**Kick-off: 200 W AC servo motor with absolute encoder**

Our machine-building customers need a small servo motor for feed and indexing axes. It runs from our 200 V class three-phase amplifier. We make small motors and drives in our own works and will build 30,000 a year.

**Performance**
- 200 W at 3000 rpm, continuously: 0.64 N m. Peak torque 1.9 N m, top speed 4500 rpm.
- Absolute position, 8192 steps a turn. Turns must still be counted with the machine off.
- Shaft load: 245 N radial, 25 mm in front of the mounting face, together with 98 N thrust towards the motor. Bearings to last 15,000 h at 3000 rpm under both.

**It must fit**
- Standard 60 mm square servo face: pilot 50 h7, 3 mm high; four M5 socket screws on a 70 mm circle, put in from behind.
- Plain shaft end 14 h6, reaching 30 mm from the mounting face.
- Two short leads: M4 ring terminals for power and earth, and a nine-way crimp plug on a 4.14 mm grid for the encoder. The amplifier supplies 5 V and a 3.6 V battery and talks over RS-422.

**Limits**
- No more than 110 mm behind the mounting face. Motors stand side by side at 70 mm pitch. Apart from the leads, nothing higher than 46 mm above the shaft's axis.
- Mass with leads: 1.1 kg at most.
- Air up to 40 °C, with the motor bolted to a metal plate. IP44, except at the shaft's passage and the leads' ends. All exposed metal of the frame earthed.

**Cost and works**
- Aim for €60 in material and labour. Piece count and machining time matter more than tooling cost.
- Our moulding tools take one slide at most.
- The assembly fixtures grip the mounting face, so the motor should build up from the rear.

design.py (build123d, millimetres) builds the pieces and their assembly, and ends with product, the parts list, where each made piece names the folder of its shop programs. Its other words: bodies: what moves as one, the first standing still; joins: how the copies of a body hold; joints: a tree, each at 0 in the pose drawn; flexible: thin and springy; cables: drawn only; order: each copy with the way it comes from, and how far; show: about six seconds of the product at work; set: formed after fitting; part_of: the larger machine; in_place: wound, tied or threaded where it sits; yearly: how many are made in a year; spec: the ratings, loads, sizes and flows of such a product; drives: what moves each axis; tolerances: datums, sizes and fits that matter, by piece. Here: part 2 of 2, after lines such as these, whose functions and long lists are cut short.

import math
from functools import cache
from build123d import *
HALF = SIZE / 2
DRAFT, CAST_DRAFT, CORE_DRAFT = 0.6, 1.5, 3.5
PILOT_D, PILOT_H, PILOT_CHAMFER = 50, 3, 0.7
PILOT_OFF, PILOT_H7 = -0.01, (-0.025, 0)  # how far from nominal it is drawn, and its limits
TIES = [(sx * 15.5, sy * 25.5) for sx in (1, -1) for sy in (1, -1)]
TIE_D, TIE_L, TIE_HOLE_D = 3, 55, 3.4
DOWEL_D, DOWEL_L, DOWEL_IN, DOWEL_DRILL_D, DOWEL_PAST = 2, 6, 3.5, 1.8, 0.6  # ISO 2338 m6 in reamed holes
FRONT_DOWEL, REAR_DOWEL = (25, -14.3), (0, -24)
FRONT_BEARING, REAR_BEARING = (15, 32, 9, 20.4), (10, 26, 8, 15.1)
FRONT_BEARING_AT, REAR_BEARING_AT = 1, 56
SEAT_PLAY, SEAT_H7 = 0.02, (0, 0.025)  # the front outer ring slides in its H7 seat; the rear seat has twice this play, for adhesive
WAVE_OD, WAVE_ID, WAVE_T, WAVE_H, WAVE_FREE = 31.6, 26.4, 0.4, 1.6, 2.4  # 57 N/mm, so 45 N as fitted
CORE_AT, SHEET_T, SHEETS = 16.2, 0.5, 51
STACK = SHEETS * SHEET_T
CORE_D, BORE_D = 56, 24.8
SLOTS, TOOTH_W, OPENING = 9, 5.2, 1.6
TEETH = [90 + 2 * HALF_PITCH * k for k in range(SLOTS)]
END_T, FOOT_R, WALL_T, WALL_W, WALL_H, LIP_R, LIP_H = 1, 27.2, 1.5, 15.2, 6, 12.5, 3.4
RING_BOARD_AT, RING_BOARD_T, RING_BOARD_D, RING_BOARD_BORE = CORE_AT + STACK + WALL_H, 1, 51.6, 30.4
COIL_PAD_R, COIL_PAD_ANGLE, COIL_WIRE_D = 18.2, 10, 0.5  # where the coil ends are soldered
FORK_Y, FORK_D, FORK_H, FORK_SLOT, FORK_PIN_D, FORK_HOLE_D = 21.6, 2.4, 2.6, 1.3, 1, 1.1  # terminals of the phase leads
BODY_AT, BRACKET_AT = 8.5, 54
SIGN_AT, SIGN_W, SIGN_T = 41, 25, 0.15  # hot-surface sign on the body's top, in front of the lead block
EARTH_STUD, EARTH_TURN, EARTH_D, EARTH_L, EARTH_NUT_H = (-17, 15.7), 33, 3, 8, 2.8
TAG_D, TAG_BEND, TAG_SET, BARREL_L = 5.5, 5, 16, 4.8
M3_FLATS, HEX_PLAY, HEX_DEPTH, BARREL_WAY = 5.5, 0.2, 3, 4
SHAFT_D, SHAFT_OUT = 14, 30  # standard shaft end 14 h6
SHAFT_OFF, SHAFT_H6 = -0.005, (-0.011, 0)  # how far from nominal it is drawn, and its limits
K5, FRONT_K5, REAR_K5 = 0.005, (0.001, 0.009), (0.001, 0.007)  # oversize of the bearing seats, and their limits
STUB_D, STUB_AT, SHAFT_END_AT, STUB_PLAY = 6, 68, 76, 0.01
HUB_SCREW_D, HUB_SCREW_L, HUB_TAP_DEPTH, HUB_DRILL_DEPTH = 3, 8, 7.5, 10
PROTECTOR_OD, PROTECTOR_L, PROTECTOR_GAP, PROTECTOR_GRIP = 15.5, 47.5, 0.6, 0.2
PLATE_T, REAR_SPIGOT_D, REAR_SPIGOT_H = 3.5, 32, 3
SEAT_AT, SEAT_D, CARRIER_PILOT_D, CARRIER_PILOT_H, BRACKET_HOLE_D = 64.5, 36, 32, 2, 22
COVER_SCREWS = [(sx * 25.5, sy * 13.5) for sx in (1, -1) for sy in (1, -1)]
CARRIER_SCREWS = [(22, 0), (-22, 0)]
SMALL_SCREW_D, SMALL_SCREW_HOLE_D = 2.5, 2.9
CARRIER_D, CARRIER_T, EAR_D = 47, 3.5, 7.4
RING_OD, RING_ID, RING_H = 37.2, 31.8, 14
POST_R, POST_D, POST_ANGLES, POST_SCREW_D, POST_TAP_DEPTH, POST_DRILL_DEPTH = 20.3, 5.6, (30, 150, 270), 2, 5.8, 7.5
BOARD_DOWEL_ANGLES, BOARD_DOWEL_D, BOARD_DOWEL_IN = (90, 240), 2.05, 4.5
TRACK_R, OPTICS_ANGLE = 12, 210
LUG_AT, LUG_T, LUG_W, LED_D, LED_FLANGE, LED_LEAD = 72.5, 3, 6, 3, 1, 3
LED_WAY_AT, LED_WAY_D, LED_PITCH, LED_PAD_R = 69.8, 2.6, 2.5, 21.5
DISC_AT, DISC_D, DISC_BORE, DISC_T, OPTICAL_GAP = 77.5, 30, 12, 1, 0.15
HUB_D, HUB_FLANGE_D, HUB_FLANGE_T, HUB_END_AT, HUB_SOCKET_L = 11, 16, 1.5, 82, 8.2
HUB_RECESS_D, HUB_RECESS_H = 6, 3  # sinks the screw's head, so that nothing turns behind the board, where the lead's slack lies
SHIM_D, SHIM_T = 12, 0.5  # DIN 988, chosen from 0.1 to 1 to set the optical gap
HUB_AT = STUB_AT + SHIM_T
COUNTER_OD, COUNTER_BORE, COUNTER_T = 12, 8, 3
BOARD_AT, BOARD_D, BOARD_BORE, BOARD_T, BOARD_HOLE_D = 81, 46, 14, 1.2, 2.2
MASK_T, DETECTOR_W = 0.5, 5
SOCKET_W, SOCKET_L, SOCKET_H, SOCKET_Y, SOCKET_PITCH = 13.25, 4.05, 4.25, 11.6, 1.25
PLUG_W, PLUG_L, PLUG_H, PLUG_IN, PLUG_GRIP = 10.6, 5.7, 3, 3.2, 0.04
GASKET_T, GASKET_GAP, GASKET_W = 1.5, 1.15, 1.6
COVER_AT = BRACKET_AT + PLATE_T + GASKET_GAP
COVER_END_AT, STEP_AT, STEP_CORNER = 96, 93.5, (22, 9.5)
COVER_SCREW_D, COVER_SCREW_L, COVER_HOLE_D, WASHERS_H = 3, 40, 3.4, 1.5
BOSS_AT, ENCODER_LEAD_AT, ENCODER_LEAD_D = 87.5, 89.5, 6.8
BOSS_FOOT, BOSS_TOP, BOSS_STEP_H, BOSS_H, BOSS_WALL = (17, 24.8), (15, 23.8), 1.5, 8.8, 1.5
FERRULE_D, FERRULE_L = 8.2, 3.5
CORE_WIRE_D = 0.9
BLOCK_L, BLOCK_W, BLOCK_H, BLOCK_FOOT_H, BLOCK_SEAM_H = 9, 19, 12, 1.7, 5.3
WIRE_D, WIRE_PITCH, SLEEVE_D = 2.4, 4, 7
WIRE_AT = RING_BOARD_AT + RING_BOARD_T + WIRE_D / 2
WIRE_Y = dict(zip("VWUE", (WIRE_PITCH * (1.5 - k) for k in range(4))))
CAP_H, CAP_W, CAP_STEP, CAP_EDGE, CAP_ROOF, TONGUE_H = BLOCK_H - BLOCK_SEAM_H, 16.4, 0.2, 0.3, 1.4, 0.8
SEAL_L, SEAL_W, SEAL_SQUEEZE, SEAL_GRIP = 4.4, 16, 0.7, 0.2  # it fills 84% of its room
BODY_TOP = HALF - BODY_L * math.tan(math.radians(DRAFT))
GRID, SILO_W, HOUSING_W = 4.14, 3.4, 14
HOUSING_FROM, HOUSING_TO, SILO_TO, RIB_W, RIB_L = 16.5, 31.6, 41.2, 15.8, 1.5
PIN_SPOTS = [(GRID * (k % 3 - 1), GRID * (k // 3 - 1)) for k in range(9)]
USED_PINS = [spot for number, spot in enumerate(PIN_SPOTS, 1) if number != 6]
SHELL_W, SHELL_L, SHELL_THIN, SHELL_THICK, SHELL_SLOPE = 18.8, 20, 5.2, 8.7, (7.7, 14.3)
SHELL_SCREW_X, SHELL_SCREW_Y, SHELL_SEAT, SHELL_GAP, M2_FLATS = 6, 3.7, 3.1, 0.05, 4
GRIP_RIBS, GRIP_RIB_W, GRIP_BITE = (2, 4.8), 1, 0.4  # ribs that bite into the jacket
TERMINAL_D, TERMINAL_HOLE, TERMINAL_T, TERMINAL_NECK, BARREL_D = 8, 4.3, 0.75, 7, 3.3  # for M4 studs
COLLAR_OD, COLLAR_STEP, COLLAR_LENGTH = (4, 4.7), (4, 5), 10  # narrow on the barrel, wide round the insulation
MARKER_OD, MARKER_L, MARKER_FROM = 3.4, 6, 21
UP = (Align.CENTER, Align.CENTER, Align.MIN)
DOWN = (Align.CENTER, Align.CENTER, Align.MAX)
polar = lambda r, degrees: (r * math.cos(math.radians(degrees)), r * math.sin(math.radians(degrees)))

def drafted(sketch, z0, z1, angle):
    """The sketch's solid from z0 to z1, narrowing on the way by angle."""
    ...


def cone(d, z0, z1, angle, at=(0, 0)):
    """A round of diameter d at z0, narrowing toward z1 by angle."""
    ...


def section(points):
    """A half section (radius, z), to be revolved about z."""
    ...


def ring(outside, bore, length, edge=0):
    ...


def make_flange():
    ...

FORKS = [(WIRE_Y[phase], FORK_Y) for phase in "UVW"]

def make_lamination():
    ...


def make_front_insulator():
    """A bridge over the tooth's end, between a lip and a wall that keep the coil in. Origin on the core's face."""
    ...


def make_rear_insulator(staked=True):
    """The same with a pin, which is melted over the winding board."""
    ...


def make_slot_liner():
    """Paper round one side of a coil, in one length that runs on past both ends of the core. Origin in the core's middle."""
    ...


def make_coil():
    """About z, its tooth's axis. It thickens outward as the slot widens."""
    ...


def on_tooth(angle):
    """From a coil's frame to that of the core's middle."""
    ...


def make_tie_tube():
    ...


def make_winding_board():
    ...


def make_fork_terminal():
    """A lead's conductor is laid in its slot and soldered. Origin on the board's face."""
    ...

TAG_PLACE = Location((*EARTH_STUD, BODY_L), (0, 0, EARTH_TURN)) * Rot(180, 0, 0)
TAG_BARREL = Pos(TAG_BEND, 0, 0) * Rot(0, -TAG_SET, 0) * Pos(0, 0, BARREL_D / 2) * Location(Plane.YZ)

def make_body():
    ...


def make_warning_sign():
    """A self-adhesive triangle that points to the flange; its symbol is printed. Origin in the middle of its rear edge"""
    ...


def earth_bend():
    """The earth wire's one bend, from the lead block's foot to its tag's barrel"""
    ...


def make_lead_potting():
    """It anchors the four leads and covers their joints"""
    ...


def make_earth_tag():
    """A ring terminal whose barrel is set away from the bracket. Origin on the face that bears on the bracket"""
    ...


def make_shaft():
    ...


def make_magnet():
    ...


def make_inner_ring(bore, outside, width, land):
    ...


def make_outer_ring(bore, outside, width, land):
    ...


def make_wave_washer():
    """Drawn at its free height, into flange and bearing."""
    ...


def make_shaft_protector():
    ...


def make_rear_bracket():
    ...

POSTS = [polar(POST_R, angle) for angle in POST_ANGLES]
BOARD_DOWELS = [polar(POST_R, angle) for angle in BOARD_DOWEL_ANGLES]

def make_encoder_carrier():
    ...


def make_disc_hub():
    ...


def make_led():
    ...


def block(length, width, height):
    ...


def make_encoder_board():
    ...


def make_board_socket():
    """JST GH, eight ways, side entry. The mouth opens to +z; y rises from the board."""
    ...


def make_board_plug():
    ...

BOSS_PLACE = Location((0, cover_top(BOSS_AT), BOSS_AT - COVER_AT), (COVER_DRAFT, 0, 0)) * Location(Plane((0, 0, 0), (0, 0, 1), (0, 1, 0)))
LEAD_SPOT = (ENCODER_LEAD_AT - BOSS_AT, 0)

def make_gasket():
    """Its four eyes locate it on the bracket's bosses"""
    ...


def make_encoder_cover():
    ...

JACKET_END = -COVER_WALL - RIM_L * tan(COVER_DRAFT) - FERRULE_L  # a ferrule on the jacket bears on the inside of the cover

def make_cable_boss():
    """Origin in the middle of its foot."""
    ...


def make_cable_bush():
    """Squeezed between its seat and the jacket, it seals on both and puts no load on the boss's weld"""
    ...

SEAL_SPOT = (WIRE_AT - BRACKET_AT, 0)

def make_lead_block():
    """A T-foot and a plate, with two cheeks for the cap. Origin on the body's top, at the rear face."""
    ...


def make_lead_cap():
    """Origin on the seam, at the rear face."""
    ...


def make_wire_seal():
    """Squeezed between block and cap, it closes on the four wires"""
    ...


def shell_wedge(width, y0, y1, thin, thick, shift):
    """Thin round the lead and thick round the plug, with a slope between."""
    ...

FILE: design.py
def shell_hollows():
    """Room for the plug and its ribs, a notch in the mouth, and the channel that grips the jacket"""
    room = HOUSING_W / 2 + 0.05
    channel = Solid.make_cylinder(ENCODER_LEAD_D / 2, SHELL_SLOPE[0] + 2, Plane((0, -1, -SHELL_GAP), z_dir=(0, 1, 0)))
    for y in GRIP_RIBS:
        along = Plane((0, y, -SHELL_GAP), z_dir=(0, 1, 0))
        channel -= Solid.make_cylinder(ENCODER_LEAD_D, GRIP_RIB_W, along) - Solid.make_cylinder(ENCODER_LEAD_D / 2 - GRIP_BITE, GRIP_RIB_W, along)
    return [shell_wedge(2 * room + 0.3, SHELL_SLOPE[0], SHELL_L + 2, SHELL_THIN - 1.6, room, 0.4), channel,
            drafted(Face.make_rect(RIB_W + 0.3, RIB_L + 0.3).moved(Pos(0, HOUSING_FROM + RIB_L / 2)), 0, HOUSING_W / 3 + 0.2, 1),
            drafted(Face.make_rect(11.5, 2.4).moved(Pos(0, SHELL_L)), 0, SHELL_THICK, 1)]


def make_clamp_shell():
    """One of two like halves, each with a screw head on one side and a nut on the other. Origin on the split."""
    head, nut = (SHELL_SCREW_X, SHELL_SCREW_Y), (-SHELL_SCREW_X, SHELL_SCREW_Y)
    with BuildSketch() as nut_pocket:
        with Locations(nut):
            RegularPolygon(M2_FLATS / 2 + 0.05, 6, major_radius=False)
    with BuildPart() as shell:
        add(shell_wedge(SHELL_W, 0, SHELL_L, SHELL_THIN, SHELL_THICK, 0))
        add(shell_hollows(), mode=Mode.SUBTRACT)
        add(cone(4.5, SHELL_SEAT, SHELL_THIN, -2, head), mode=Mode.SUBTRACT)
        add(drafted(nut_pocket.sketch, SHELL_SEAT, SHELL_THIN, -1), mode=Mode.SUBTRACT)
        with Locations(head, nut):
            Hole(1.1)
    return shell.part


def make_plug_housing():
    across = lambda y: Plane.XZ.offset(-y)
    with BuildPart() as housing:
        with BuildSketch(across(HOUSING_TO)):
            RectangleRounded(HOUSING_W, HOUSING_W, 0.4)
        extrude(amount=HOUSING_TO - HOUSING_FROM)
        with BuildSketch(across(HOUSING_FROM + RIB_L)):  # ribs that the shell catches
            Rectangle(RIB_W, 2 * HOUSING_W / 3)
        extrude(amount=RIB_L)
        with BuildSketch(across(SILO_TO)) as silos:
            with Locations(*PIN_SPOTS):
                Rectangle(SILO_W, SILO_W)
            chamfer([v for v in silos.vertices() if v.Y < 0 and abs(v.X) < GRID / 2], 0.7)  # keys
        extrude(amount=SILO_TO - HOUSING_TO)
        with BuildSketch(Plane.YZ):  # latch
            with Locations((0, -HOUSING_W / 2)):
                Polygon((27, 0), (27, -1.4), (22, -2), (22, -3), (37, -2.2), (37, -1.5), (35.5, -0.4), (35.5, -1.3), (29, -1.3), (29, 0), align=None)
        extrude(amount=1.7, both=True)
        with BuildSketch(across(SILO_TO)), Locations(*PIN_SPOTS):
            Circle(1.2)
        extrude(amount=SILO_TO, mode=Mode.SUBTRACT)
    return housing.part


def make_plug_contact():
    """Crimp pin about z, from the wire's end"""
    with BuildPart() as contact:
        revolve(section([(0, 4), (0.5, 4), (0.5, 0), (0.9, 0), (0.9, 7), (1.2, 7), (1.2, 11), (0.5, 12), (0.5, 19), (0, 19.6)]), Axis.Z)
    return contact.part


def make_ring_terminal():
    with BuildPart() as terminal:
        with BuildSketch():
            Circle(TERMINAL_D / 2)
            Rectangle(TERMINAL_NECK - 0.2, 0.85 * BARREL_D, align=(Align.MIN, Align.CENTER))
            Circle(TERMINAL_HOLE / 2, mode=Mode.SUBTRACT)
        extrude(amount=TERMINAL_T)
        with BuildSketch(Plane.YZ.offset(TERMINAL_NECK - 0.8)), Locations((0, BARREL_D / 2)):
            Circle(BARREL_D / 2)
            Circle(BARREL_D / 2 - TERMINAL_T, mode=Mode.SUBTRACT)
        extrude(amount=BARREL_L)
    return terminal.part


def make_terminal_collar():
    """About z, from the barrel's end."""
    bore, (narrow, wide), (first, second) = BARREL_D / 2 + 0.03, (d / 2 for d in COLLAR_OD), COLLAR_STEP
    with BuildPart() as collar:
        revolve(section([(bore, 0), (narrow, 0), (narrow, first), (wide, second), (wide, COLLAR_LENGTH), (bore, COLLAR_LENGTH)]), Axis.Z)
    return collar.part


# ---------------------------------------------------------------- Screws and nuts

def shank(d, length):
    return section([(0, 0), (d / 2, 0), (d / 2, 0.12 * d - length), (0.38 * d, -length), (0, -length)])


def make_socket_screw(length):
    """ISO 4762 M3"""
    with BuildPart() as screw:
        Cylinder(2.75, 3, align=UP)
        chamfer(screw.faces().sort_by(Axis.Z)[-1].edges(), 0.25)
        revolve(shank(3, length), Axis.Z)
        with BuildSketch(Plane.XY.offset(3)):
            RegularPolygon(1.25, 6, major_radius=False)
        extrude(amount=-1.65, mode=Mode.SUBTRACT)
    return screw.part


def make_cover_screw():
    """A socket screw with a captive plain washer and spring washer. Origin under the plain washer."""
    with BuildPart() as screw:
        Cylinder(3, 0.5, align=UP)
        Cylinder(2.6, WASHERS_H, align=UP)
        with Locations((0, 0, WASHERS_H)):
            add(make_socket_screw(COVER_SCREW_L))
    return screw.part


def make_pan_screw(d, length):
    """ISO 7045"""
    head, high = {2: (4, 1.6), 2.5: (5, 2.1), 3: (5.6, 2.4)}[d]
    with BuildPart() as screw:
        Cylinder(head / 2, high, align=UP)
        fillet(screw.faces().sort_by(Axis.Z)[-1].edges(), 0.55 * high)
        revolve(shank(d, length), Axis.Z)
        with Locations((0, 0, high)), PolarLocations(0, 2, angular_range=180):
            Box(0.55 * head, 0.13 * head, 0.6 * high, align=DOWN, mode=Mode.SUBTRACT)
    return screw.part


def make_nut():
    """ISO 4032 M2"""
    with BuildPart() as nut:
        with BuildSketch():
            RegularPolygon(M2_FLATS / 2, 6, major_radius=False)
            Circle(1, mode=Mode.SUBTRACT)
        extrude(amount=1.6)
    return nut.part


def make_earth_screw():
    """ISO 4017 M3"""
    with BuildPart() as screw:
        with BuildSketch():
            RegularPolygon(M3_FLATS / 2, 6, major_radius=False)
        extrude(amount=2)
        revolve(shank(EARTH_D, EARTH_L), Axis.Z)
    return screw.part


def make_earth_nut():
    """An M3 nut with a captive toothed washer. Origin under the washer."""
    # Without the washer's teeth
    with BuildPart() as nut:
        Cylinder(3, 0.4, align=UP)
        with BuildSketch():
            RegularPolygon(M3_FLATS / 2, 6, major_radius=False)
        extrude(amount=EARTH_NUT_H)
        Hole(EARTH_D / 2)
    return nut.part


def make_dowel():
    """ISO 2338"""
    with BuildPart() as dowel:
        Cylinder(DOWEL_D / 2, DOWEL_L, align=UP)
        chamfer(dowel.edges().filter_by(GeomType.CIRCLE), 0.2)
    return dowel.part


# ---------------------------------------------------------------- Places; the shaft lies along x, and the motor on its bottom face

def at(behind, x=0, y=0, turn=0):
    """A place on the motor: behind the mounting face, across and up from the axis."""
    return Pos(0, 0, HALF) * Location(Plane.YZ) * Location((x, y, behind), (0, 0, turn))


def terminal_place(eye, toward, face):
    way = (Vector(toward) - Vector(eye)).normalized()
    return Location(Plane(eye, way, Vector(face) - way * way.dot(Vector(face)))) * Pos(0, 0, -BARREL_D / 2)


FLIP, ROLL = Rot(0, 180, 0), Rot(180, 0, 0)
ON_WIRE = lambda x: Pos(x, 0, BARREL_D / 2) * Location(Plane.YZ)  # on the axis of a ring terminal's wire
BOSS = at(COVER_AT) * BOSS_PLACE
LEAD_BLOCK = Pos(BRACKET_AT, 0, HALF + BODY_TOP)
SIGN = LEAD_BLOCK * Rot(0, DRAFT, 0) * Pos(SIGN_AT - BRACKET_AT, 0, 0)  # flat on the drafted top
EARTH = at(BODY_AT) * TAG_PLACE
OPTICS = lambda behind: at(behind, *polar(TRACK_R, OPTICS_ANGLE), OPTICS_ANGLE)
SOCKET = at(BOARD_AT + BOARD_T + SOCKET_H / 2, 0, SOCKET_Y + SOCKET_L) * Rot(90, 0, 0) * FLIP
PLUG = Location((-41.5, 90.5, 32.2), (67, -3, 132))
SHELLS = [PLUG * Pos(0, 0, SHELL_GAP), PLUG * FLIP * Pos(0, 0, SHELL_GAP)]
TERMINALS = {
    "U": terminal_place((4, 219.4, 15.7), (29, 215, 25), (-0.3, -0.9, 0.4)),
    "V": terminal_place((5.5, 225, 8), (29, 219, 20), (-0.3, -0.9, 0.4)),
    "W": terminal_place((1, 210, 3.8), (24.5, 209.5, 15.3), (-0.3, -0.3, 0.9)),
    "E": terminal_place((7.6, 213, 13), (31, 208.8, 25.7), (-0.3, 0.3, 0.9)),
}

# ---------------------------------------------------------------- Leads

POWER_ROUTE = [(WIRE_AT, 1, 88), (52, 6, 103), (57, 20, 114), (63, 40, 118), (67, 66, 114), (68, 94, 104), (68, 122, 91), (66, 151, 74), (60, 180, 55), (50, 200, 39), (37, 211, 26)]
ENCODER_ROUTE = [(89, -1, 91), (87, 2, 106), (83, 9, 119), (76, 22, 127), (67, 37, 126), (56, 54, 117), (42, 69, 103), (23, 85, 84), (-1, 97, 65), (-21, 98, 50)]
IN_SLEEVE = {"U": (-1.3, -1.3), "V": (-1.3, 1.3), "W": (1.3, 1.3), "E": (1.3, -1.3)}
# Slack of the encoder's cores, so that the cover lifts clear of their plug: place behind and up, way up and rearward
SERVICE_LOOP = [(87.2, 21, (0, 1)), (90, 18.2, (-1, 0)), (90, -5, (-1, 0)), (92.8, -7.8, (0, 1)), (95.6, -5, (1, 0)), (95.6, 8, (1, 0)), (93, 17, (1, -0.5))]
COLOURS = {"U": "red plastic", "V": "white plastic", "W": "black plastic", "E": "green plastic"}


def station(place, point=(0, 0, 0), way=(0, 0, 1)):
    """A point and a direction of a piece, in the product's frame."""
    here = (place * Pos(point)).position
    return here, ((place * Pos(point) * Pos(way)).position - here).normalized()


def smooth(first, points, last):
    """Stations along a run from first to last."""
    run = [first[0], *map(Vector, points), last[0]]
    return [first, *((b, ((b - a).normalized() + (c - b).normalized()).normalized()) for a, b, c in zip(run, run[1:], run[2:])), last]


def cable(d, finish, stations):
    return {"d": d, "finish": finish, "through": [["frame", [round(v, 2) for v in point], [round(v, 3) for v in way]] for point, way in stations]}


SLEEVE = smooth((Vector(POWER_ROUTE[0]), Vector(0, 0, 1)), POWER_ROUTE[1:-1], (Vector(POWER_ROUTE[-1]), Vector(-0.75, 0.45, -0.48).normalized()))


def power_wire(name):
    """From its fork terminal or the earth tag, up through block and sleeve, to its ring terminal."""
    up, side, inside = Vector(0, 0, 1), Vector(1, 0, 0), []
    for point, way in SLEEVE:
        side = (side - way * side.dot(way)).normalized()
        inside.append((point + side * IN_SLEEVE[name][0] + way.cross(side) * IN_SLEEVE[name][1], way))
    rise = lambda z: (Vector(WIRE_AT, WIRE_Y[name], z), up)
    bend = earth_bend()
    earth = [station(EARTH * TAG_BARREL, (0, 0, 1)), *(station(at(BODY_AT), bend @ t, -(bend % t)) for t in (1, 0.5, 0))]
    start = earth if name == "E" else [rise(HALF + FORK_Y)]
    ends = [station(TERMINALS[name], (x, 0, BARREL_D / 2), (-1, 0, 0)) for x in (MARKER_FROM + MARKER_L, TERMINAL_NECK + 4, TERMINAL_NECK)]
    return cable(WIRE_D, COLOURS[name], [*start, rise(HALF + BODY_TOP), rise(HALF + BODY_TOP + BLOCK_H), *inside, *ends])


def encoder_lead():
    bush = [station(BOSS, (*LEAD_SPOT, z)) for z in (JACKET_END, BOSS_H)]
    shell = [station(PLUG, (0, y, 0), (0, 1, 0)) for y in (0, SHELL_SLOPE[0])]
    return cable(ENCODER_LEAD_D, "black rubber", [bush[0], *smooth(bush[1], ENCODER_ROUTE, shell[0]), shell[1]])


def encoder_cores():
    """Eight cores at each end of the jacket: to the board's plug, and to the contacts."""
    cores = []
    for k, (x, z) in enumerate(USED_PINS):
        across = SOCKET_PITCH * (k - 3.5)
        plug = [station(SOCKET, (across, 0, PLUG_L - PLUG_IN - depth)) for depth in (2, 0)]
        loop = [station(at(behind, -across, up), way=(0, *way)) for behind, up, way in SERVICE_LOOP]
        outlet = station(BOSS, (LEAD_SPOT[0] + 1 + 0.5 * (-1) ** k, -0.45 * across, JACKET_END))
        cores.append(cable(CORE_WIRE_D, "grey plastic", [*plug, *loop, outlet]))
        fan = [(0.35 * x, SHELL_SLOPE[0], 0.35 * z), (x, HOUSING_FROM, z), (x, HOUSING_FROM + 6, z)]
        cores.append(cable(CORE_WIRE_D, "grey plastic", [station(PLUG, point, (0, 1, 0)) for point in fan]))
    return cores


def coil_end(angle):
    """Start or finish of a coil, up to its hole in the winding board."""
    frame = at(CORE_AT + STACK, *polar(COIL_PAD_R, angle))
    return cable(COIL_WIRE_D, "copper", [station(frame, (0, 0, z)) for z in (LIP_H, WALL_H)])


def led_wire(side):
    """From a leg of the LED, out through the carrier's ring and up to the board."""
    frame, out = at(0, turn=OPTICS_ANGLE), (1, 0, 0)
    way = [((TRACK_R, LED_PITCH / 2 * side, LED_WAY_AT), out), ((RING_ID / 2 - 1, 0.45 * side, LED_WAY_AT), out), ((RING_OD / 2, 0.45 * side, LED_WAY_AT), out),
           ((LED_PAD_R, 0.6 * side, LED_WAY_AT + 3), (0, 0, 1)), ((LED_PAD_R, LED_PITCH / 2 * side, BOARD_AT), (0, 0, 1))]
    return cable(0.7, "red plastic" if side > 0 else "black plastic", [station(frame, *spot) for spot in way])


if __name__ == "__main__":
    lamination, liner, coil, tube, fork = make_lamination(), make_slot_liner(), make_coil(), make_tie_tube(), make_fork_terminal()
    front_insulator, rear_insulator = make_front_insulator(), make_rear_insulator()
    shell, contact, nut, dowel = make_clamp_shell(), make_plug_contact(), make_nut(), make_dowel()
    tie_screw, cover_screw = make_socket_screw(TIE_L), make_cover_screw()
    carrier_screw, board_screw, shell_screw = make_pan_screw(SMALL_SCREW_D, 8), make_pan_screw(POST_SCREW_D, 6), make_pan_screw(2, 8)
    terminal, collar, marker = make_ring_terminal(), make_terminal_collar(), ring(MARKER_OD, WIRE_D, MARKER_L)
    mask_at = DISC_AT + DISC_T + OPTICAL_GAP
    assembly = Compound(children=[
        at(0) * make_flange(),  # Flange-1
        at(BODY_AT) * make_body(),  # Body-1
        SIGN * make_warning_sign(),  # Warning sign-1
        *[at(CORE_AT + k * SHEET_T, turn=angle) * lamination for angle in TEETH for k in range(SHEETS)],  # Stator lamination
        *[at(CORE_AT, turn=angle) * ROLL * front_insulator for angle in TEETH],  # Front insulator
        *[at(CORE_AT + STACK, turn=angle) * rear_insulator for angle in TEETH],  # Rear insulator
        *[at(CORE_AT + STACK / 2, turn=angle) * side * liner for angle in TEETH for side in (Pos(), ROLL)],  # Slot liner
        *[at(CORE_AT + STACK / 2) * on_tooth(angle) * coil for angle in TEETH],  # Stator coil
        *[at(BODY_AT, *spot) * tube for spot in TIES],  # Tie tube
        at(RING_BOARD_AT) * make_winding_board(),  # Winding board-1
        *[at(RING_BOARD_AT + RING_BOARD_T, *spot) * fork for spot in FORKS],  # Fork terminal
        at(BODY_AT - DOWEL_IN, *FRONT_DOWEL) * dowel,  # Body dowel-1
        at(BRACKET_AT + DOWEL_IN - DOWEL_L, *REAR_DOWEL) * dowel,  # Body dowel-2
        at(0) * make_shaft(),  # Shaft-1
        at(CORE_AT) * make_magnet(),  # Rotor magnet-1
        at(FRONT_BEARING_AT - (WAVE_H + WAVE_FREE) / 2) * make_wave_washer(),  # Wave washer-1
        at(FRONT_BEARING_AT) * make_inner_ring(*FRONT_BEARING),  # Front bearing inner ring-1
        at(FRONT_BEARING_AT) * make_outer_ring(*FRONT_BEARING),  # Front bearing outer ring-1
        at(REAR_BEARING_AT) * make_inner_ring(*REAR_BEARING),  # Rear bearing inner ring-1
        at(REAR_BEARING_AT) * make_outer_ring(*REAR_BEARING),  # Rear bearing outer ring-1
        at(BRACKET_AT) * make_rear_bracket(),  # Rear bracket-1
        *[at(BRACKET_AT + PLATE_T, *spot) * tie_screw for spot in TIES],  # Tie screw
        EARTH * make_earth_tag(),  # Earth tag-1
        EARTH * Pos(0, 0, TERMINAL_T) * make_earth_screw(),  # Earth screw-1
        at(BRACKET_AT + PLATE_T, *EARTH_STUD) * make_earth_nut(),  # Earth nut-1
        at(BODY_AT) * make_lead_potting(),  # Lead potting-1
        LEAD_BLOCK * make_lead_block(),  # Lead block-1
        LEAD_BLOCK * Pos(*SEAL_SPOT, BLOCK_SEAM_H + TONGUE_H - SEAL_SQUEEZE / 2) * make_wire_seal(),  # Wire seal-1
        LEAD_BLOCK * Pos(0, 0, BLOCK_SEAM_H) * make_lead_cap(),  # Lead cap-1
        at(SEAT_AT) * make_encoder_carrier(),  # Encoder carrier-1
        *[at(SEAT_AT + CARRIER_T, *spot) * carrier_screw for spot in CARRIER_SCREWS],  # Carrier screw
        *[at(BOARD_AT - BOARD_DOWEL_IN, *spot) * dowel for spot in BOARD_DOWELS],  # Board dowel
        OPTICS(LUG_AT - LED_FLANGE) * make_led(),  # Encoder LED-1
        at(LED_WAY_AT) * on_tooth(OPTICS_ANGLE) * Pos(0, 0, RING_ID / 2 - 1) * ring(LED_WAY_D + 0.2, 2, 4),  # LED wire sleeve-1
        at(STUB_AT) * ring(SHIM_D, STUB_D + 0.1, SHIM_T),  # Hub shim-1
        at(HUB_AT) * make_disc_hub(),  # Disc hub-1
        at(DISC_AT) * ring(DISC_D, DISC_BORE, DISC_T),  # Code disc-1
        at(HUB_END_AT - COUNTER_T) * ring(COUNTER_OD, COUNTER_BORE, COUNTER_T, 0.2),  # Turn counter magnet-1
        at(HUB_END_AT - HUB_RECESS_H) * make_socket_screw(HUB_SCREW_L),  # Hub screw-1
        OPTICS(mask_at) * block(DETECTOR_W - 0.4, DETECTOR_W - 0.4, MASK_T),  # Slit mask-1
        OPTICS(mask_at + MASK_T) * block(DETECTOR_W, DETECTOR_W, BOARD_AT - mask_at - MASK_T),  # Photodiode array-1
        at(BOARD_AT) * make_encoder_board(),  # Encoder board-1
        *[at(BOARD_AT + BOARD_T, *spot) * board_screw for spot in POSTS],  # Board screw
        SOCKET * make_board_socket(),  # Board socket-1
        SOCKET * Pos(0, 0, -PLUG_IN) * make_board_plug(),  # Board plug-1
        at((COVER_AT + BRACKET_AT + PLATE_T - GASKET_T) / 2) * make_gasket(),  # Gasket-1
        at(COVER_AT) * make_encoder_cover(),  # Encoder cover-1
        *[at(STEP_AT, *spot) * cover_screw for spot in COVER_SCREWS],  # Cover screw
        BOSS * make_cable_boss(),  # Cable boss-1
        BOSS * Pos(LEAD_SPOT) * make_cable_bush(),  # Cable bush-1
        BOSS * Pos(*LEAD_SPOT, JACKET_END) * ring(FERRULE_D, ENCODER_LEAD_D, FERRULE_L),  # Cable ferrule-1
        PLUG * make_plug_housing(),  # Plug housing-1
        *[PLUG * Location((x, HOUSING_FROM + 3, z), (-90, 0, 0)) * contact for x, z in USED_PINS],  # Plug contact
        *[place * shell for place in SHELLS],  # Clamp shell
        *[place * Pos(SHELL_SCREW_X, SHELL_SCREW_Y, SHELL_SEAT) * shell_screw for place in SHELLS],  # Shell screw
        *[place * Pos(-SHELL_SCREW_X, SHELL_SCREW_Y, SHELL_SEAT) * nut for place in SHELLS],  # Shell nut
        *[place * terminal for place in TERMINALS.values()],  # Ring terminal
        *[place * ON_WIRE(TERMINAL_NECK) * collar for place in TERMINALS.values()],  # Terminal collar
        *[place * ON_WIRE(MARKER_FROM) * marker for place in TERMINALS.values()],  # Wire marker
        at(-PILOT_H - PROTECTOR_GAP - PROTECTOR_L) * make_shaft_protector(),  # Shaft protector-1
    ])


def copies(name, count):
    return [f"{name}-{k + 1}" for k in range(count)]


def put(names, way, travel):
    return {"put": [names] if isinstance(names, str) else names, "from": [round(v, 4) for v in way], "travel": travel}


def fit(d, off, limits, z):
    """A round at z that is drawn off its nominal diameter d, with the standard's limits counted from the size as drawn."""
    return {"at": [(d + off) / 2, 0, z], "size": [round(limit - off, 3) for limit in limits]}


REAR, FRONT, ABOVE = (1, 0, 0), (-1, 0, 0), (0, 0, 1)
PLUG_FACE, BOSS_UP = station(PLUG)[1], station(BOSS)[1]
LAMINATIONS, LINERS, COILS = copies("Stator lamination", SLOTS * SHEETS), copies("Slot liner", 2 * SLOTS), copies("Stator coil", SLOTS)
FRONT_ENDS, REAR_ENDS = copies("Front insulator", SLOTS), copies("Rear insulator", SLOTS)
TUBES, FORK_TERMINALS = copies("Tie tube", len(TIES)), copies("Fork terminal", len(FORKS))
STACKS = [LAMINATIONS[k * SHEETS:(k + 1) * SHEETS] for k in range(SLOTS)]
SEAM_ENDS = (6, -7)  # the sheets at which the seams stop, 3 short of the insulators
TUBE_TEETH = [min(range(SLOTS), key=lambda k: math.dist(spot, polar(CORE_D / 2, TEETH[k]))) for spot in TIES]
PLUG_KIT = "nine-way crimp plug, Mini-Universal MATE-N-LOK 3 x 3, with eight pin contacts"
TERMINAL = "crimp ring terminal M4 with a red funnel-entry collar, for 0.5-1.5 mm2"


def wound_tooth(k):
    """One segment is stacked, insulated and wound in layers while it lies open on all sides."""
    return {"group": f"tooth {k + 1}", "steps": [
        {"put": STACKS[k][:1]},
        *[put(name, REAR, 5) for name in STACKS[k][1:]],
        put(FRONT_ENDS[k], FRONT, 10),
        put(REAR_ENDS[k], REAR, 10),
        *[put(LINERS[2 * k + n], station(at(0, turn=TEETH[k]), way=(0, side, 0))[1], 10) for n, side in enumerate((1, -1))],
        {"put": [COILS[k]], "in_place": "wound"},
    ]}


product = {
    "name": "AC servo motor, 200 W, 60 mm flange, absolute encoder",
    "yearly": 30000,
    "part_of": "servo axis of a machine, fed by its amplifier",
    "pieces": {
        "Flange": {"folder": "flange", "material": "aluminium A380", "finish": "aluminium"},
        "Body": {"folder": "body", "material": "bakelite", "finish": "#55575a plastic"},
        "Warning sign": {"bought": "hot-surface warning label ISO 7010 W017, 25 mm triangle, polyester 0.15, to 120 C", "material": "PET", "finish": "#f2c400 plastic", "grams": 0.06},
        "Stator lamination": {"folder": "stator_lamination", "material": "electrical steel M400-50A", "finish": "steel"},
        "Front insulator": {"folder": "front_insulator", "material": "PPS-GF40", "finish": "black plastic"},
        "Rear insulator": {"folder": "rear_insulator", "material": "PPS-GF40", "finish": "black plastic", "set": True},
        "Slot liner": {"bought": "creased slot liner of aramid paper 0.25 x 27.5, class H", "material": "aramid", "finish": "#eee6cf plastic", "grams": 0.11},
        # Each coil is drawn as the block that its turns fill
        "Stator coil": {"bought": "enamelled copper winding wire 0.45 mm, grade 2, class F, 122 turns", "material": "copper", "finish": "copper", "grams": 13.5},
        "Tie tube": {"folder": "tie_tube", "material": "mild steel S235", "finish": "steel"},
        "Winding board": {"folder": "winding_board", "material": "FR4", "finish": "green"},
        "Fork terminal": {"bought": "forked solder terminal 2.4 x 2.6 with a 1 mm pin, 250 V 8 A", "material": "brass", "finish": "tin", "grams": 0.06},
        "Body dowel": {"bought": "ISO2338 2x6"},
        "Shaft": {"folder": "shaft", "material": "steel C45", "finish": "bright steel"},
        "Rotor magnet": {"bought": "radially oriented neodymium ring magnet N42SH, 24 x 18.1 x 25.5, six poles skewed 20 degrees", "material": "neodymium", "finish": "nickel", "grams": 37.3},
        "Wave washer": {"bought": "wave spring washer for a 32 mm bearing seat, 31.6 x 26.4 x 0.4, three waves, 2.4 high", "material": "spring steel", "finish": "bright steel", "grams": 0.74, "flexible": True},
        # Shielded bearings, greased for life; balls and shields are drawn as part of the outer ring
        "Front bearing inner ring": {"bought": "BEARING 6002"},
        "Front bearing outer ring": {"bought": "BEARING 6002"},
        "Rear bearing inner ring": {"bought": "BEARING 6000"},
        "Rear bearing outer ring": {"bought": "BEARING 6000"},
        "Rear bracket": {"folder": "rear_bracket", "material": "aluminium A380", "finish": "#45474a paint"},
        "Tie screw": {"bought": "ISO4762 M3x55"},
        "Earth tag": {"bought": "bare crimp ring terminal M3, 0.5-1.5 mm2", "material": "copper, tinned", "finish": "tin", "grams": 0.4},
        "Earth screw": {"bought": "ISO4017 M3x8"},
        "Earth nut": {"bought": "hexagon nut M3 with captive toothed washer", "material": "steel", "finish": "zinc steel", "grams": 0.42,
                      "threads": [{"male": False, "d": EARTH_D, "pitch": 0.5, "from": [0, 0, 0], "to": [0, 0, EARTH_NUT_H]}]},
        "Lead potting": {"bought": "epoxy potting paste, class F", "material": "epoxy", "finish": "black plastic", "grams": 1},
        "Lead block": {"folder": "lead_block", "material": "PBT-GF30 V0", "finish": "black plastic"},
        "Lead cap": {"folder": "lead_cap", "material": "PBT-GF30 V0", "finish": "black plastic"},
        "Wire seal": {"folder": "wire_seal", "material": "rubber NBR", "finish": "black rubber"},
        "Encoder carrier": {"folder": "encoder_carrier", "material": "zinc", "finish": "zinc"},
        "Carrier screw": {"bought": "ISO7045 M2.5x8"},
        "Board dowel": {"bought": "ISO2338 2x6"},
        "Encoder LED": {"bought": "infrared LED 3 mm, 870 nm, 1.5 V 20 mA, collimated, to 100 C", "material": "epoxy", "finish": "clear", "grams": 0.1},
        "LED wire sleeve": {"bought": "silicone sleeving 2 x 0.4, 4 long", "material": "silicone", "finish": "white plastic", "grams": 0.01},
        "Hub shim": {"bought": "shim ring DIN 988 6 x 12 x 0.5", "material": "steel", "finish": "bright steel", "grams": 0.33},
        "Disc hub": {"folder": "disc_hub", "material": "aluminium 6061-T6", "finish": "aluminium"},
        "Code disc": {"bought": "chromed glass code disc 30 x 12 x 1, absolute, 13 bit", "material": "glass", "finish": "chrome", "grams": 1.5},
        "Turn counter magnet": {"bought": "ring magnet 12 x 8 x 3, magnetised across, neodymium", "material": "neodymium", "finish": "nickel", "grams": 1.4},
        "Hub screw": {"bought": "ISO4762 M3x8"},
        "Slit mask": {"bought": "chromed glass slit mask 4.6 x 4.6 x 0.5", "material": "glass", "finish": "chrome", "grams": 0.03},

        "Photodiode array": {"bought": "encoder photodiode array 5 x 5, four differential pairs, 3.3 V", "material": "epoxy", "finish": "black plastic", "grams": 0.1},
        "Encoder board": {"folder": "encoder_board", "material": "FR4", "finish": "green"},
        "Board screw": {"bought": "ISO7045 M2x6"},
        "Board socket": {"bought": "JST GH socket SM08B-GHS-TB, eight ways, 50 V 1 A", "material": "nylon", "finish": "#e8dcc0 plastic", "grams": 0.25},
        "Board plug": {"bought": "JST GH plug GHR-08V-S with crimp contacts, 50 V 1 A", "material": "nylon", "finish": "white plastic", "grams": 0.2},
        "Gasket": {"folder": "gasket", "material": "rubber NBR", "finish": "black rubber"},
        "Encoder cover": {"folder": "encoder_cover", "material": "PBT-GF30 V0", "finish": "#46484e plastic"},
        "Cover screw": {"bought": "socket cap screw M3x40 with captive spring and plain washers", "material": "steel", "finish": "zinc steel", "grams": 2.6,
                        "threads": [{"male": True, "d": COVER_SCREW_D, "pitch": 0.5, "from": [0, 0, 0], "to": [0, 0, WASHERS_H - COVER_SCREW_L]}]},
        "Cable boss": {"folder": "cable_boss", "material": "PBT-GF30 V0", "finish": "black plastic"},
        "Cable bush": {"folder": "cable_bush", "material": "rubber NBR", "finish": "black rubber"},
        "Cable ferrule": {"bought": "crimp ferrule 8.2 x 3.5 for a 6.8 mm jacket", "material": "brass", "finish": "tin", "grams": 0.5},
        "Plug housing": {"bought": PLUG_KIT, "material": "nylon", "finish": "black plastic", "grams": 3.2},
        "Plug contact": {"bought": PLUG_KIT, "material": "brass", "finish": "tin", "grams": 0.2},
        "Clamp shell": {"folder": "clamp_shell", "material": "PA6 V0", "finish": "black plastic"},
        "Shell screw": {"bought": "ISO7045 M2x8", "finish": "brass"},
        "Shell nut": {"bought": "ISO4032 M2", "finish": "brass"},
        "Ring terminal": {"bought": TERMINAL, "material": "copper, tinned", "finish": "tin", "grams": 0.56},
        "Terminal collar": {"bought": TERMINAL, "material": "pvc", "finish": "#c8203c plastic", "grams": 0.08},
        "Wire marker": {"bought": "wire marker sleeve 2.4 x 6", "material": "pvc", "finish": "#eadfb8 plastic", "grams": 0.05},
        "Shaft protector": {"folder": "shaft_protector", "material": "TPU", "finish": "clear"},
    },
    "bodies": {
        "frame": [],
        "rotor": ["Shaft-1", "Rotor magnet-1", "Front bearing inner ring-1", "Rear bearing inner ring-1",
                  "Hub shim-1", "Disc hub-1", "Code disc-1", "Turn counter magnet-1", "Hub screw-1", "Shaft protector-1"],
    },
    "joins": [
        *[[a, b, "glue"] for stack in STACKS for a, b in zip(stack, stack[1:])],  # bonding varnish
        # Pulsed laser seams, 0.5 deep, run along the core's outside between the segments and beside the tubes. Each is listed at its two ends
        *[[STACKS[k - 1][end], STACKS[k][end], "weld"] for k in range(SLOTS) for end in SEAM_ENDS],
        *[[name, STACKS[k][end], "weld"] for name, k in zip(TUBES, TUBE_TEETH) for end in SEAM_ENDS],
        *[["Body-1", name, "overmould"] for name in (*LAMINATIONS, *COILS, *FRONT_ENDS, *REAR_ENDS, *LINERS, *TUBES, "Winding board-1")],
        *[[COILS[k], name, "tie"] for k in range(SLOTS) for name in (FRONT_ENDS[k], REAR_ENDS[k], *LINERS[2 * k:2 * k + 2])],  # wound round them
        *[[name, "Winding board-1", "stake"] for name in REAR_ENDS],
        *[[name, "Winding board-1", "solder"] for name in FORK_TERMINALS],
        ["Body dowel-1", "Flange-1", "press"],
        ["Body dowel-2", "Rear bracket-1", "press"],
        ["Rotor magnet-1", "Shaft-1", "glue"],  # toughened epoxy, cured at 70 C: set cold, it would let the warm shaft burst the ring
        ["Front bearing inner ring-1", "Shaft-1", "press"],
        ["Rear bearing inner ring-1", "Shaft-1", "press"],
        ["Rear bearing outer ring-1", "Rear bracket-1", "glue"],
        # Liquid gasket, kept off the tubes' ends and the earth tag; the tie screws carry the load.
        *[["Body-1", name, "glue"] for name in ("Flange-1", "Rear bracket-1", "Lead block-1")],
        ["Lead block-1", "Rear bracket-1", "glue"],
        ["Lead potting-1", "Body-1", "glue"],
        ["Warning sign-1", "Body-1", "glue"],  # self-adhesive
        ["Lead cap-1", "Lead block-1", "weld"],  # ultrasonic, in shear against both cheeks
        # Locking sealant in the threads. The tie screws' holes open in the mounting face, so their heads are sealed over too, once tight.
        *[[name, piece, "glue"] for name in copies("Tie screw", len(TIES)) for piece in ("Flange-1", "Rear bracket-1")],
        *[[name, "Rear bracket-1", "glue"] for name in copies("Carrier screw", len(CARRIER_SCREWS))],
        *[[name, "Encoder carrier-1", "glue"] for name in copies("Board screw", len(POSTS))],
        ["Hub screw-1", "Shaft-1", "glue"],
        *[[name, "Encoder carrier-1", "press"] for name in copies("Board dowel", len(BOARD_DOWELS))],
        ["Encoder LED-1", "Encoder carrier-1", "glue"],
        ["LED wire sleeve-1", "Encoder carrier-1", "press"],
        # Elastic acrylate, metered onto the hub's two flat faces only, with glass beads that set its thickness. Both bores stay dry.
        ["Code disc-1", "Disc hub-1", "glue"],
        ["Turn counter magnet-1", "Disc hub-1", "glue"],
        ["Slit mask-1", "Photodiode array-1", "glue"],
        ["Photodiode array-1", "Encoder board-1", "solder"],
        ["Board socket-1", "Encoder board-1", "solder"],
        ["Board plug-1", "Board socket-1", "press"],  # the plug has a latch as well
        ["Cable boss-1", "Encoder cover-1", "weld"],  # ultrasonic, in shear round its ring
        ["Shaft protector-1", "Shaft-1", "press"],
    ],
    "joints": [{"name": "shaft", "type": "hinge", "on": "frame", "moves": "rotor", "at": [0, 0, HALF], "axis": [1, 0, 0]}],
    # 1.5 x 3 pole pairs x 366 turns x 0.183 mWb x 1.41 give 0.43 N m/A warm: 0.64 N m at 1.5 A, 1.9 N m at 5 A; 4500 rpm induces 116 V.
    # A phase has 3.1 ohm. At rated load, on its plate in air of 40 C, the winding loses 28 W and reaches about 100 C, the bracket 85 C.
    "drives": [{"joint": "shaft", "by": [COILS[0], "Rotor magnet-1"], "rated": 0.64, "peak": 1.9, "speed": 27000, "brake": False}],
    # Rails, all from the amplifier in its own cabinet, which also holds breaker, overload trip, stop circuit and dynamic brake:
    #   200 V class three-phase PWM, 1.5 A rated, 5 A peak: wires U, V, W (0.75 mm2) -> fork terminals -> winding board -> nine coils in star
    #   protective earth: green wire -> earth tag and stud on the rear bracket -> four tie tubes -> stator core and flange
    #   5 V, 0.1 A: encoder lead, pins 7 and 8 -> board socket -> transceiver, LED
    #   3.6 V battery: pin 3 -> diode -> regulator -> processor and two magnetic latches, which count turns with the power off
    #   position: RS-422 pairs on pins 1-2 (request) and 4-5 (data), shield on pin 9. There is no brake and no fan.
    # Terminals, earth tag, ferrule and contacts are crimped onto their wires, and the phases soldered in their forks; no join names a cable
    "cables": [*map(power_wire, "UVWE"), cable(SLEEVE_D, "black plastic", SLEEVE), encoder_lead(), *encoder_cores(), led_wire(1), led_wire(-1),
               *[coil_end(angle + side * COIL_PAD_ANGLE) for angle in TEETH for side in (-1, 1)]],
    "order": [
        *map(wound_tooth, range(SLOTS)),
        {"group": "stator", "steps": [
            {"put": ["@tooth 1"]},
            *[put(f"@tooth {k + 1}", REAR, 45) for k in range(1, SLOTS)],
            put(TUBES, REAR, 45),
            put("Winding board-1", REAR, 15),
            put(FORK_TERMINALS, REAR, 10),
            put("Body-1", FRONT, 60),
            put("Warning sign-1", ABOVE, 10),
        ]},
        # The ring is bonded unmagnetised. One pulse then sets all six poles, and putty against its ends balances the rotor to G2.5.
        {"group": "rotor", "steps": [
            {"put": ["Shaft-1"]},
            put("Rotor magnet-1", FRONT, 80),
            put(["Front bearing inner ring-1", "Front bearing outer ring-1"], FRONT, 50),
        ]},
        {"group": "lead block", "steps": [{"put": ["Lead block-1"]}, put("Wire seal-1", ABOVE, 10), put("Lead cap-1", ABOVE, 12)]},
        {"group": "bracket", "steps": [{"put": ["Rear bracket-1"]}, put("Body dowel-2", FRONT, 10)]},
        {"group": "carrier", "steps": [{"put": ["Encoder carrier-1"]}, put(copies("Board dowel", 2), REAR, 10), put("Encoder LED-1", FRONT, 20),
                                       put("LED wire sleeve-1", station(OPTICS(0), way=(1, 0, 0))[1], 10)]},
        # The hub turns on a mandrel under a camera, and the disc is nudged until its track runs true within 0.005 before the adhesive is cured.
        {"group": "disc", "steps": [{"put": ["Disc hub-1"]}, put("Code disc-1", REAR, 10), put("Turn counter magnet-1", REAR, 10)]},
        # Array and mask are set under a camera, true to the board's two dowel holes.
        {"group": "board", "steps": [{"put": ["Encoder board-1"]}, put("Board socket-1", REAR, 10), put("Photodiode array-1", FRONT, 10), put("Slit mask-1", FRONT, 10)]},
        {"group": "boss", "steps": [{"put": ["Cable boss-1"]}, put("Cable bush-1", -BOSS_UP, 12)]},
        {"group": "cover", "steps": [{"put": ["Encoder cover-1"]}, put("@boss", BOSS_UP, 10), put("Cable ferrule-1", -BOSS_UP, 10)]},
        {"group": "plug", "steps": [
            {"put": ["Plug housing-1", *copies("Plug contact", len(USED_PINS))]},
            put("Clamp shell-2", -PLUG_FACE, 15), put("Clamp shell-1", PLUG_FACE, 15),
            put("Shell nut-2", -PLUG_FACE, 10), put("Shell screw-1", PLUG_FACE, 15),
            put("Shell nut-1", PLUG_FACE, 10), put("Shell screw-2", -PLUG_FACE, 15),
        ]},
        {"put": ["Flange-1"]},
        put("Body dowel-1", REAR, 10),
        put("Wave washer-1", REAR, 20),
        put("@rotor", REAR, 50),
        put("@stator", REAR, 80),
        put(["Rear bearing inner ring-1", "Rear bearing outer ring-1"], REAR, 30),
        # All four leads are made fast in the open pocket; the bracket then passes over the earth stud, whose nut goes on from behind.
        put("Earth screw-1", REAR, 20),
        put("@lead block", REAR, 40),
        put("Earth tag-1", REAR, 20),
        {"put": ["Lead potting-1"], "in_place": "poured"},
        put("@bracket", REAR, 35),
        put(copies("Tie screw", 4), REAR, 80),
        put("Earth nut-1", REAR, 20),
        put("@carrier", REAR, 20),
        put(copies("Carrier screw", 2), REAR, 30),
        # The shim is picked from three gauged heights: the posts over the shaft's shoulder, the disc on its hub, and the mask on its board.
        put("Hub shim-1", REAR, 20),
        put("@disc", REAR, 20),
        put("Hub screw-1", REAR, 20),
        put("@board", REAR, 15),
        put(copies("Board screw", 3), REAR, 15),
        # Direct current from U to V locks the rotor; the processor stores this angle as the commutation zero, and the turn counter's phase to it.
        put("Gasket-1", REAR, 35),
        put("Board plug-1", ABOVE, 20),
        put("@cover", REAR, 35),
        put(copies("Cover screw", 4), REAR, 45),
        put("@plug", PLUG_FACE, 30),
        {"put": copies("Wire marker", 4), "in_place": "threaded"},
        *[put([f"Ring terminal-{k}", f"Terminal collar-{k}"], -station(place, way=(1, 0, 0))[1], 25) for k, place in enumerate(TERMINALS.values(), 1)],
        put("Shaft protector-1", FRONT, 35),
    ],
    "show": [
        {"move": {"shaft": 90}, "seconds": 0.7},
        {"move": {"shaft": 180}, "seconds": 0.7},
        {"move": {"shaft": 1260}, "seconds": 2.6, "steady": True},
        {"move": {"shaft": 0}, "seconds": 2},
    ],
    "tolerances": {
        "Shaft": {"features": [fit(SHAFT_D, SHAFT_OFF, SHAFT_H6, -SHAFT_OUT / 2),
                               fit(FRONT_BEARING[0], K5, FRONT_K5, FRONT_BEARING_AT + FRONT_BEARING[2] / 2),
                               fit(REAR_BEARING[0], K5, REAR_K5, REAR_BEARING_AT + REAR_BEARING[2] / 2)]},
        "Flange": {"features": [fit(PILOT_D, PILOT_OFF, PILOT_H7, -PILOT_H / 2),
                                fit(FRONT_BEARING[1], SEAT_PLAY, SEAT_H7, FRONT_BEARING_AT + FRONT_BEARING[2] / 2)]},
    },
    "spec": {
        # The mass counts both leads; the watts are at the shaft; IP44 leaves out the shaft's passage and the leads' ends.
        "grams": 990, "volts": 200, "watts": 200, "ip": 44,
        "mates": [["Flange-1", "PCD 70"]],
        "loads": [{"on": "Shaft-1", "newtons": 245, "way": [0, 0, -1], "at": [-25, 0, HALF]},
                  {"on": "Shaft-1", "newtons": 98, "way": [1, 0, 0], "at": [-SHAFT_OUT, 0, HALF]},
                  {"joint": "shaft", "newton_metres": 1.9}],
    },
}
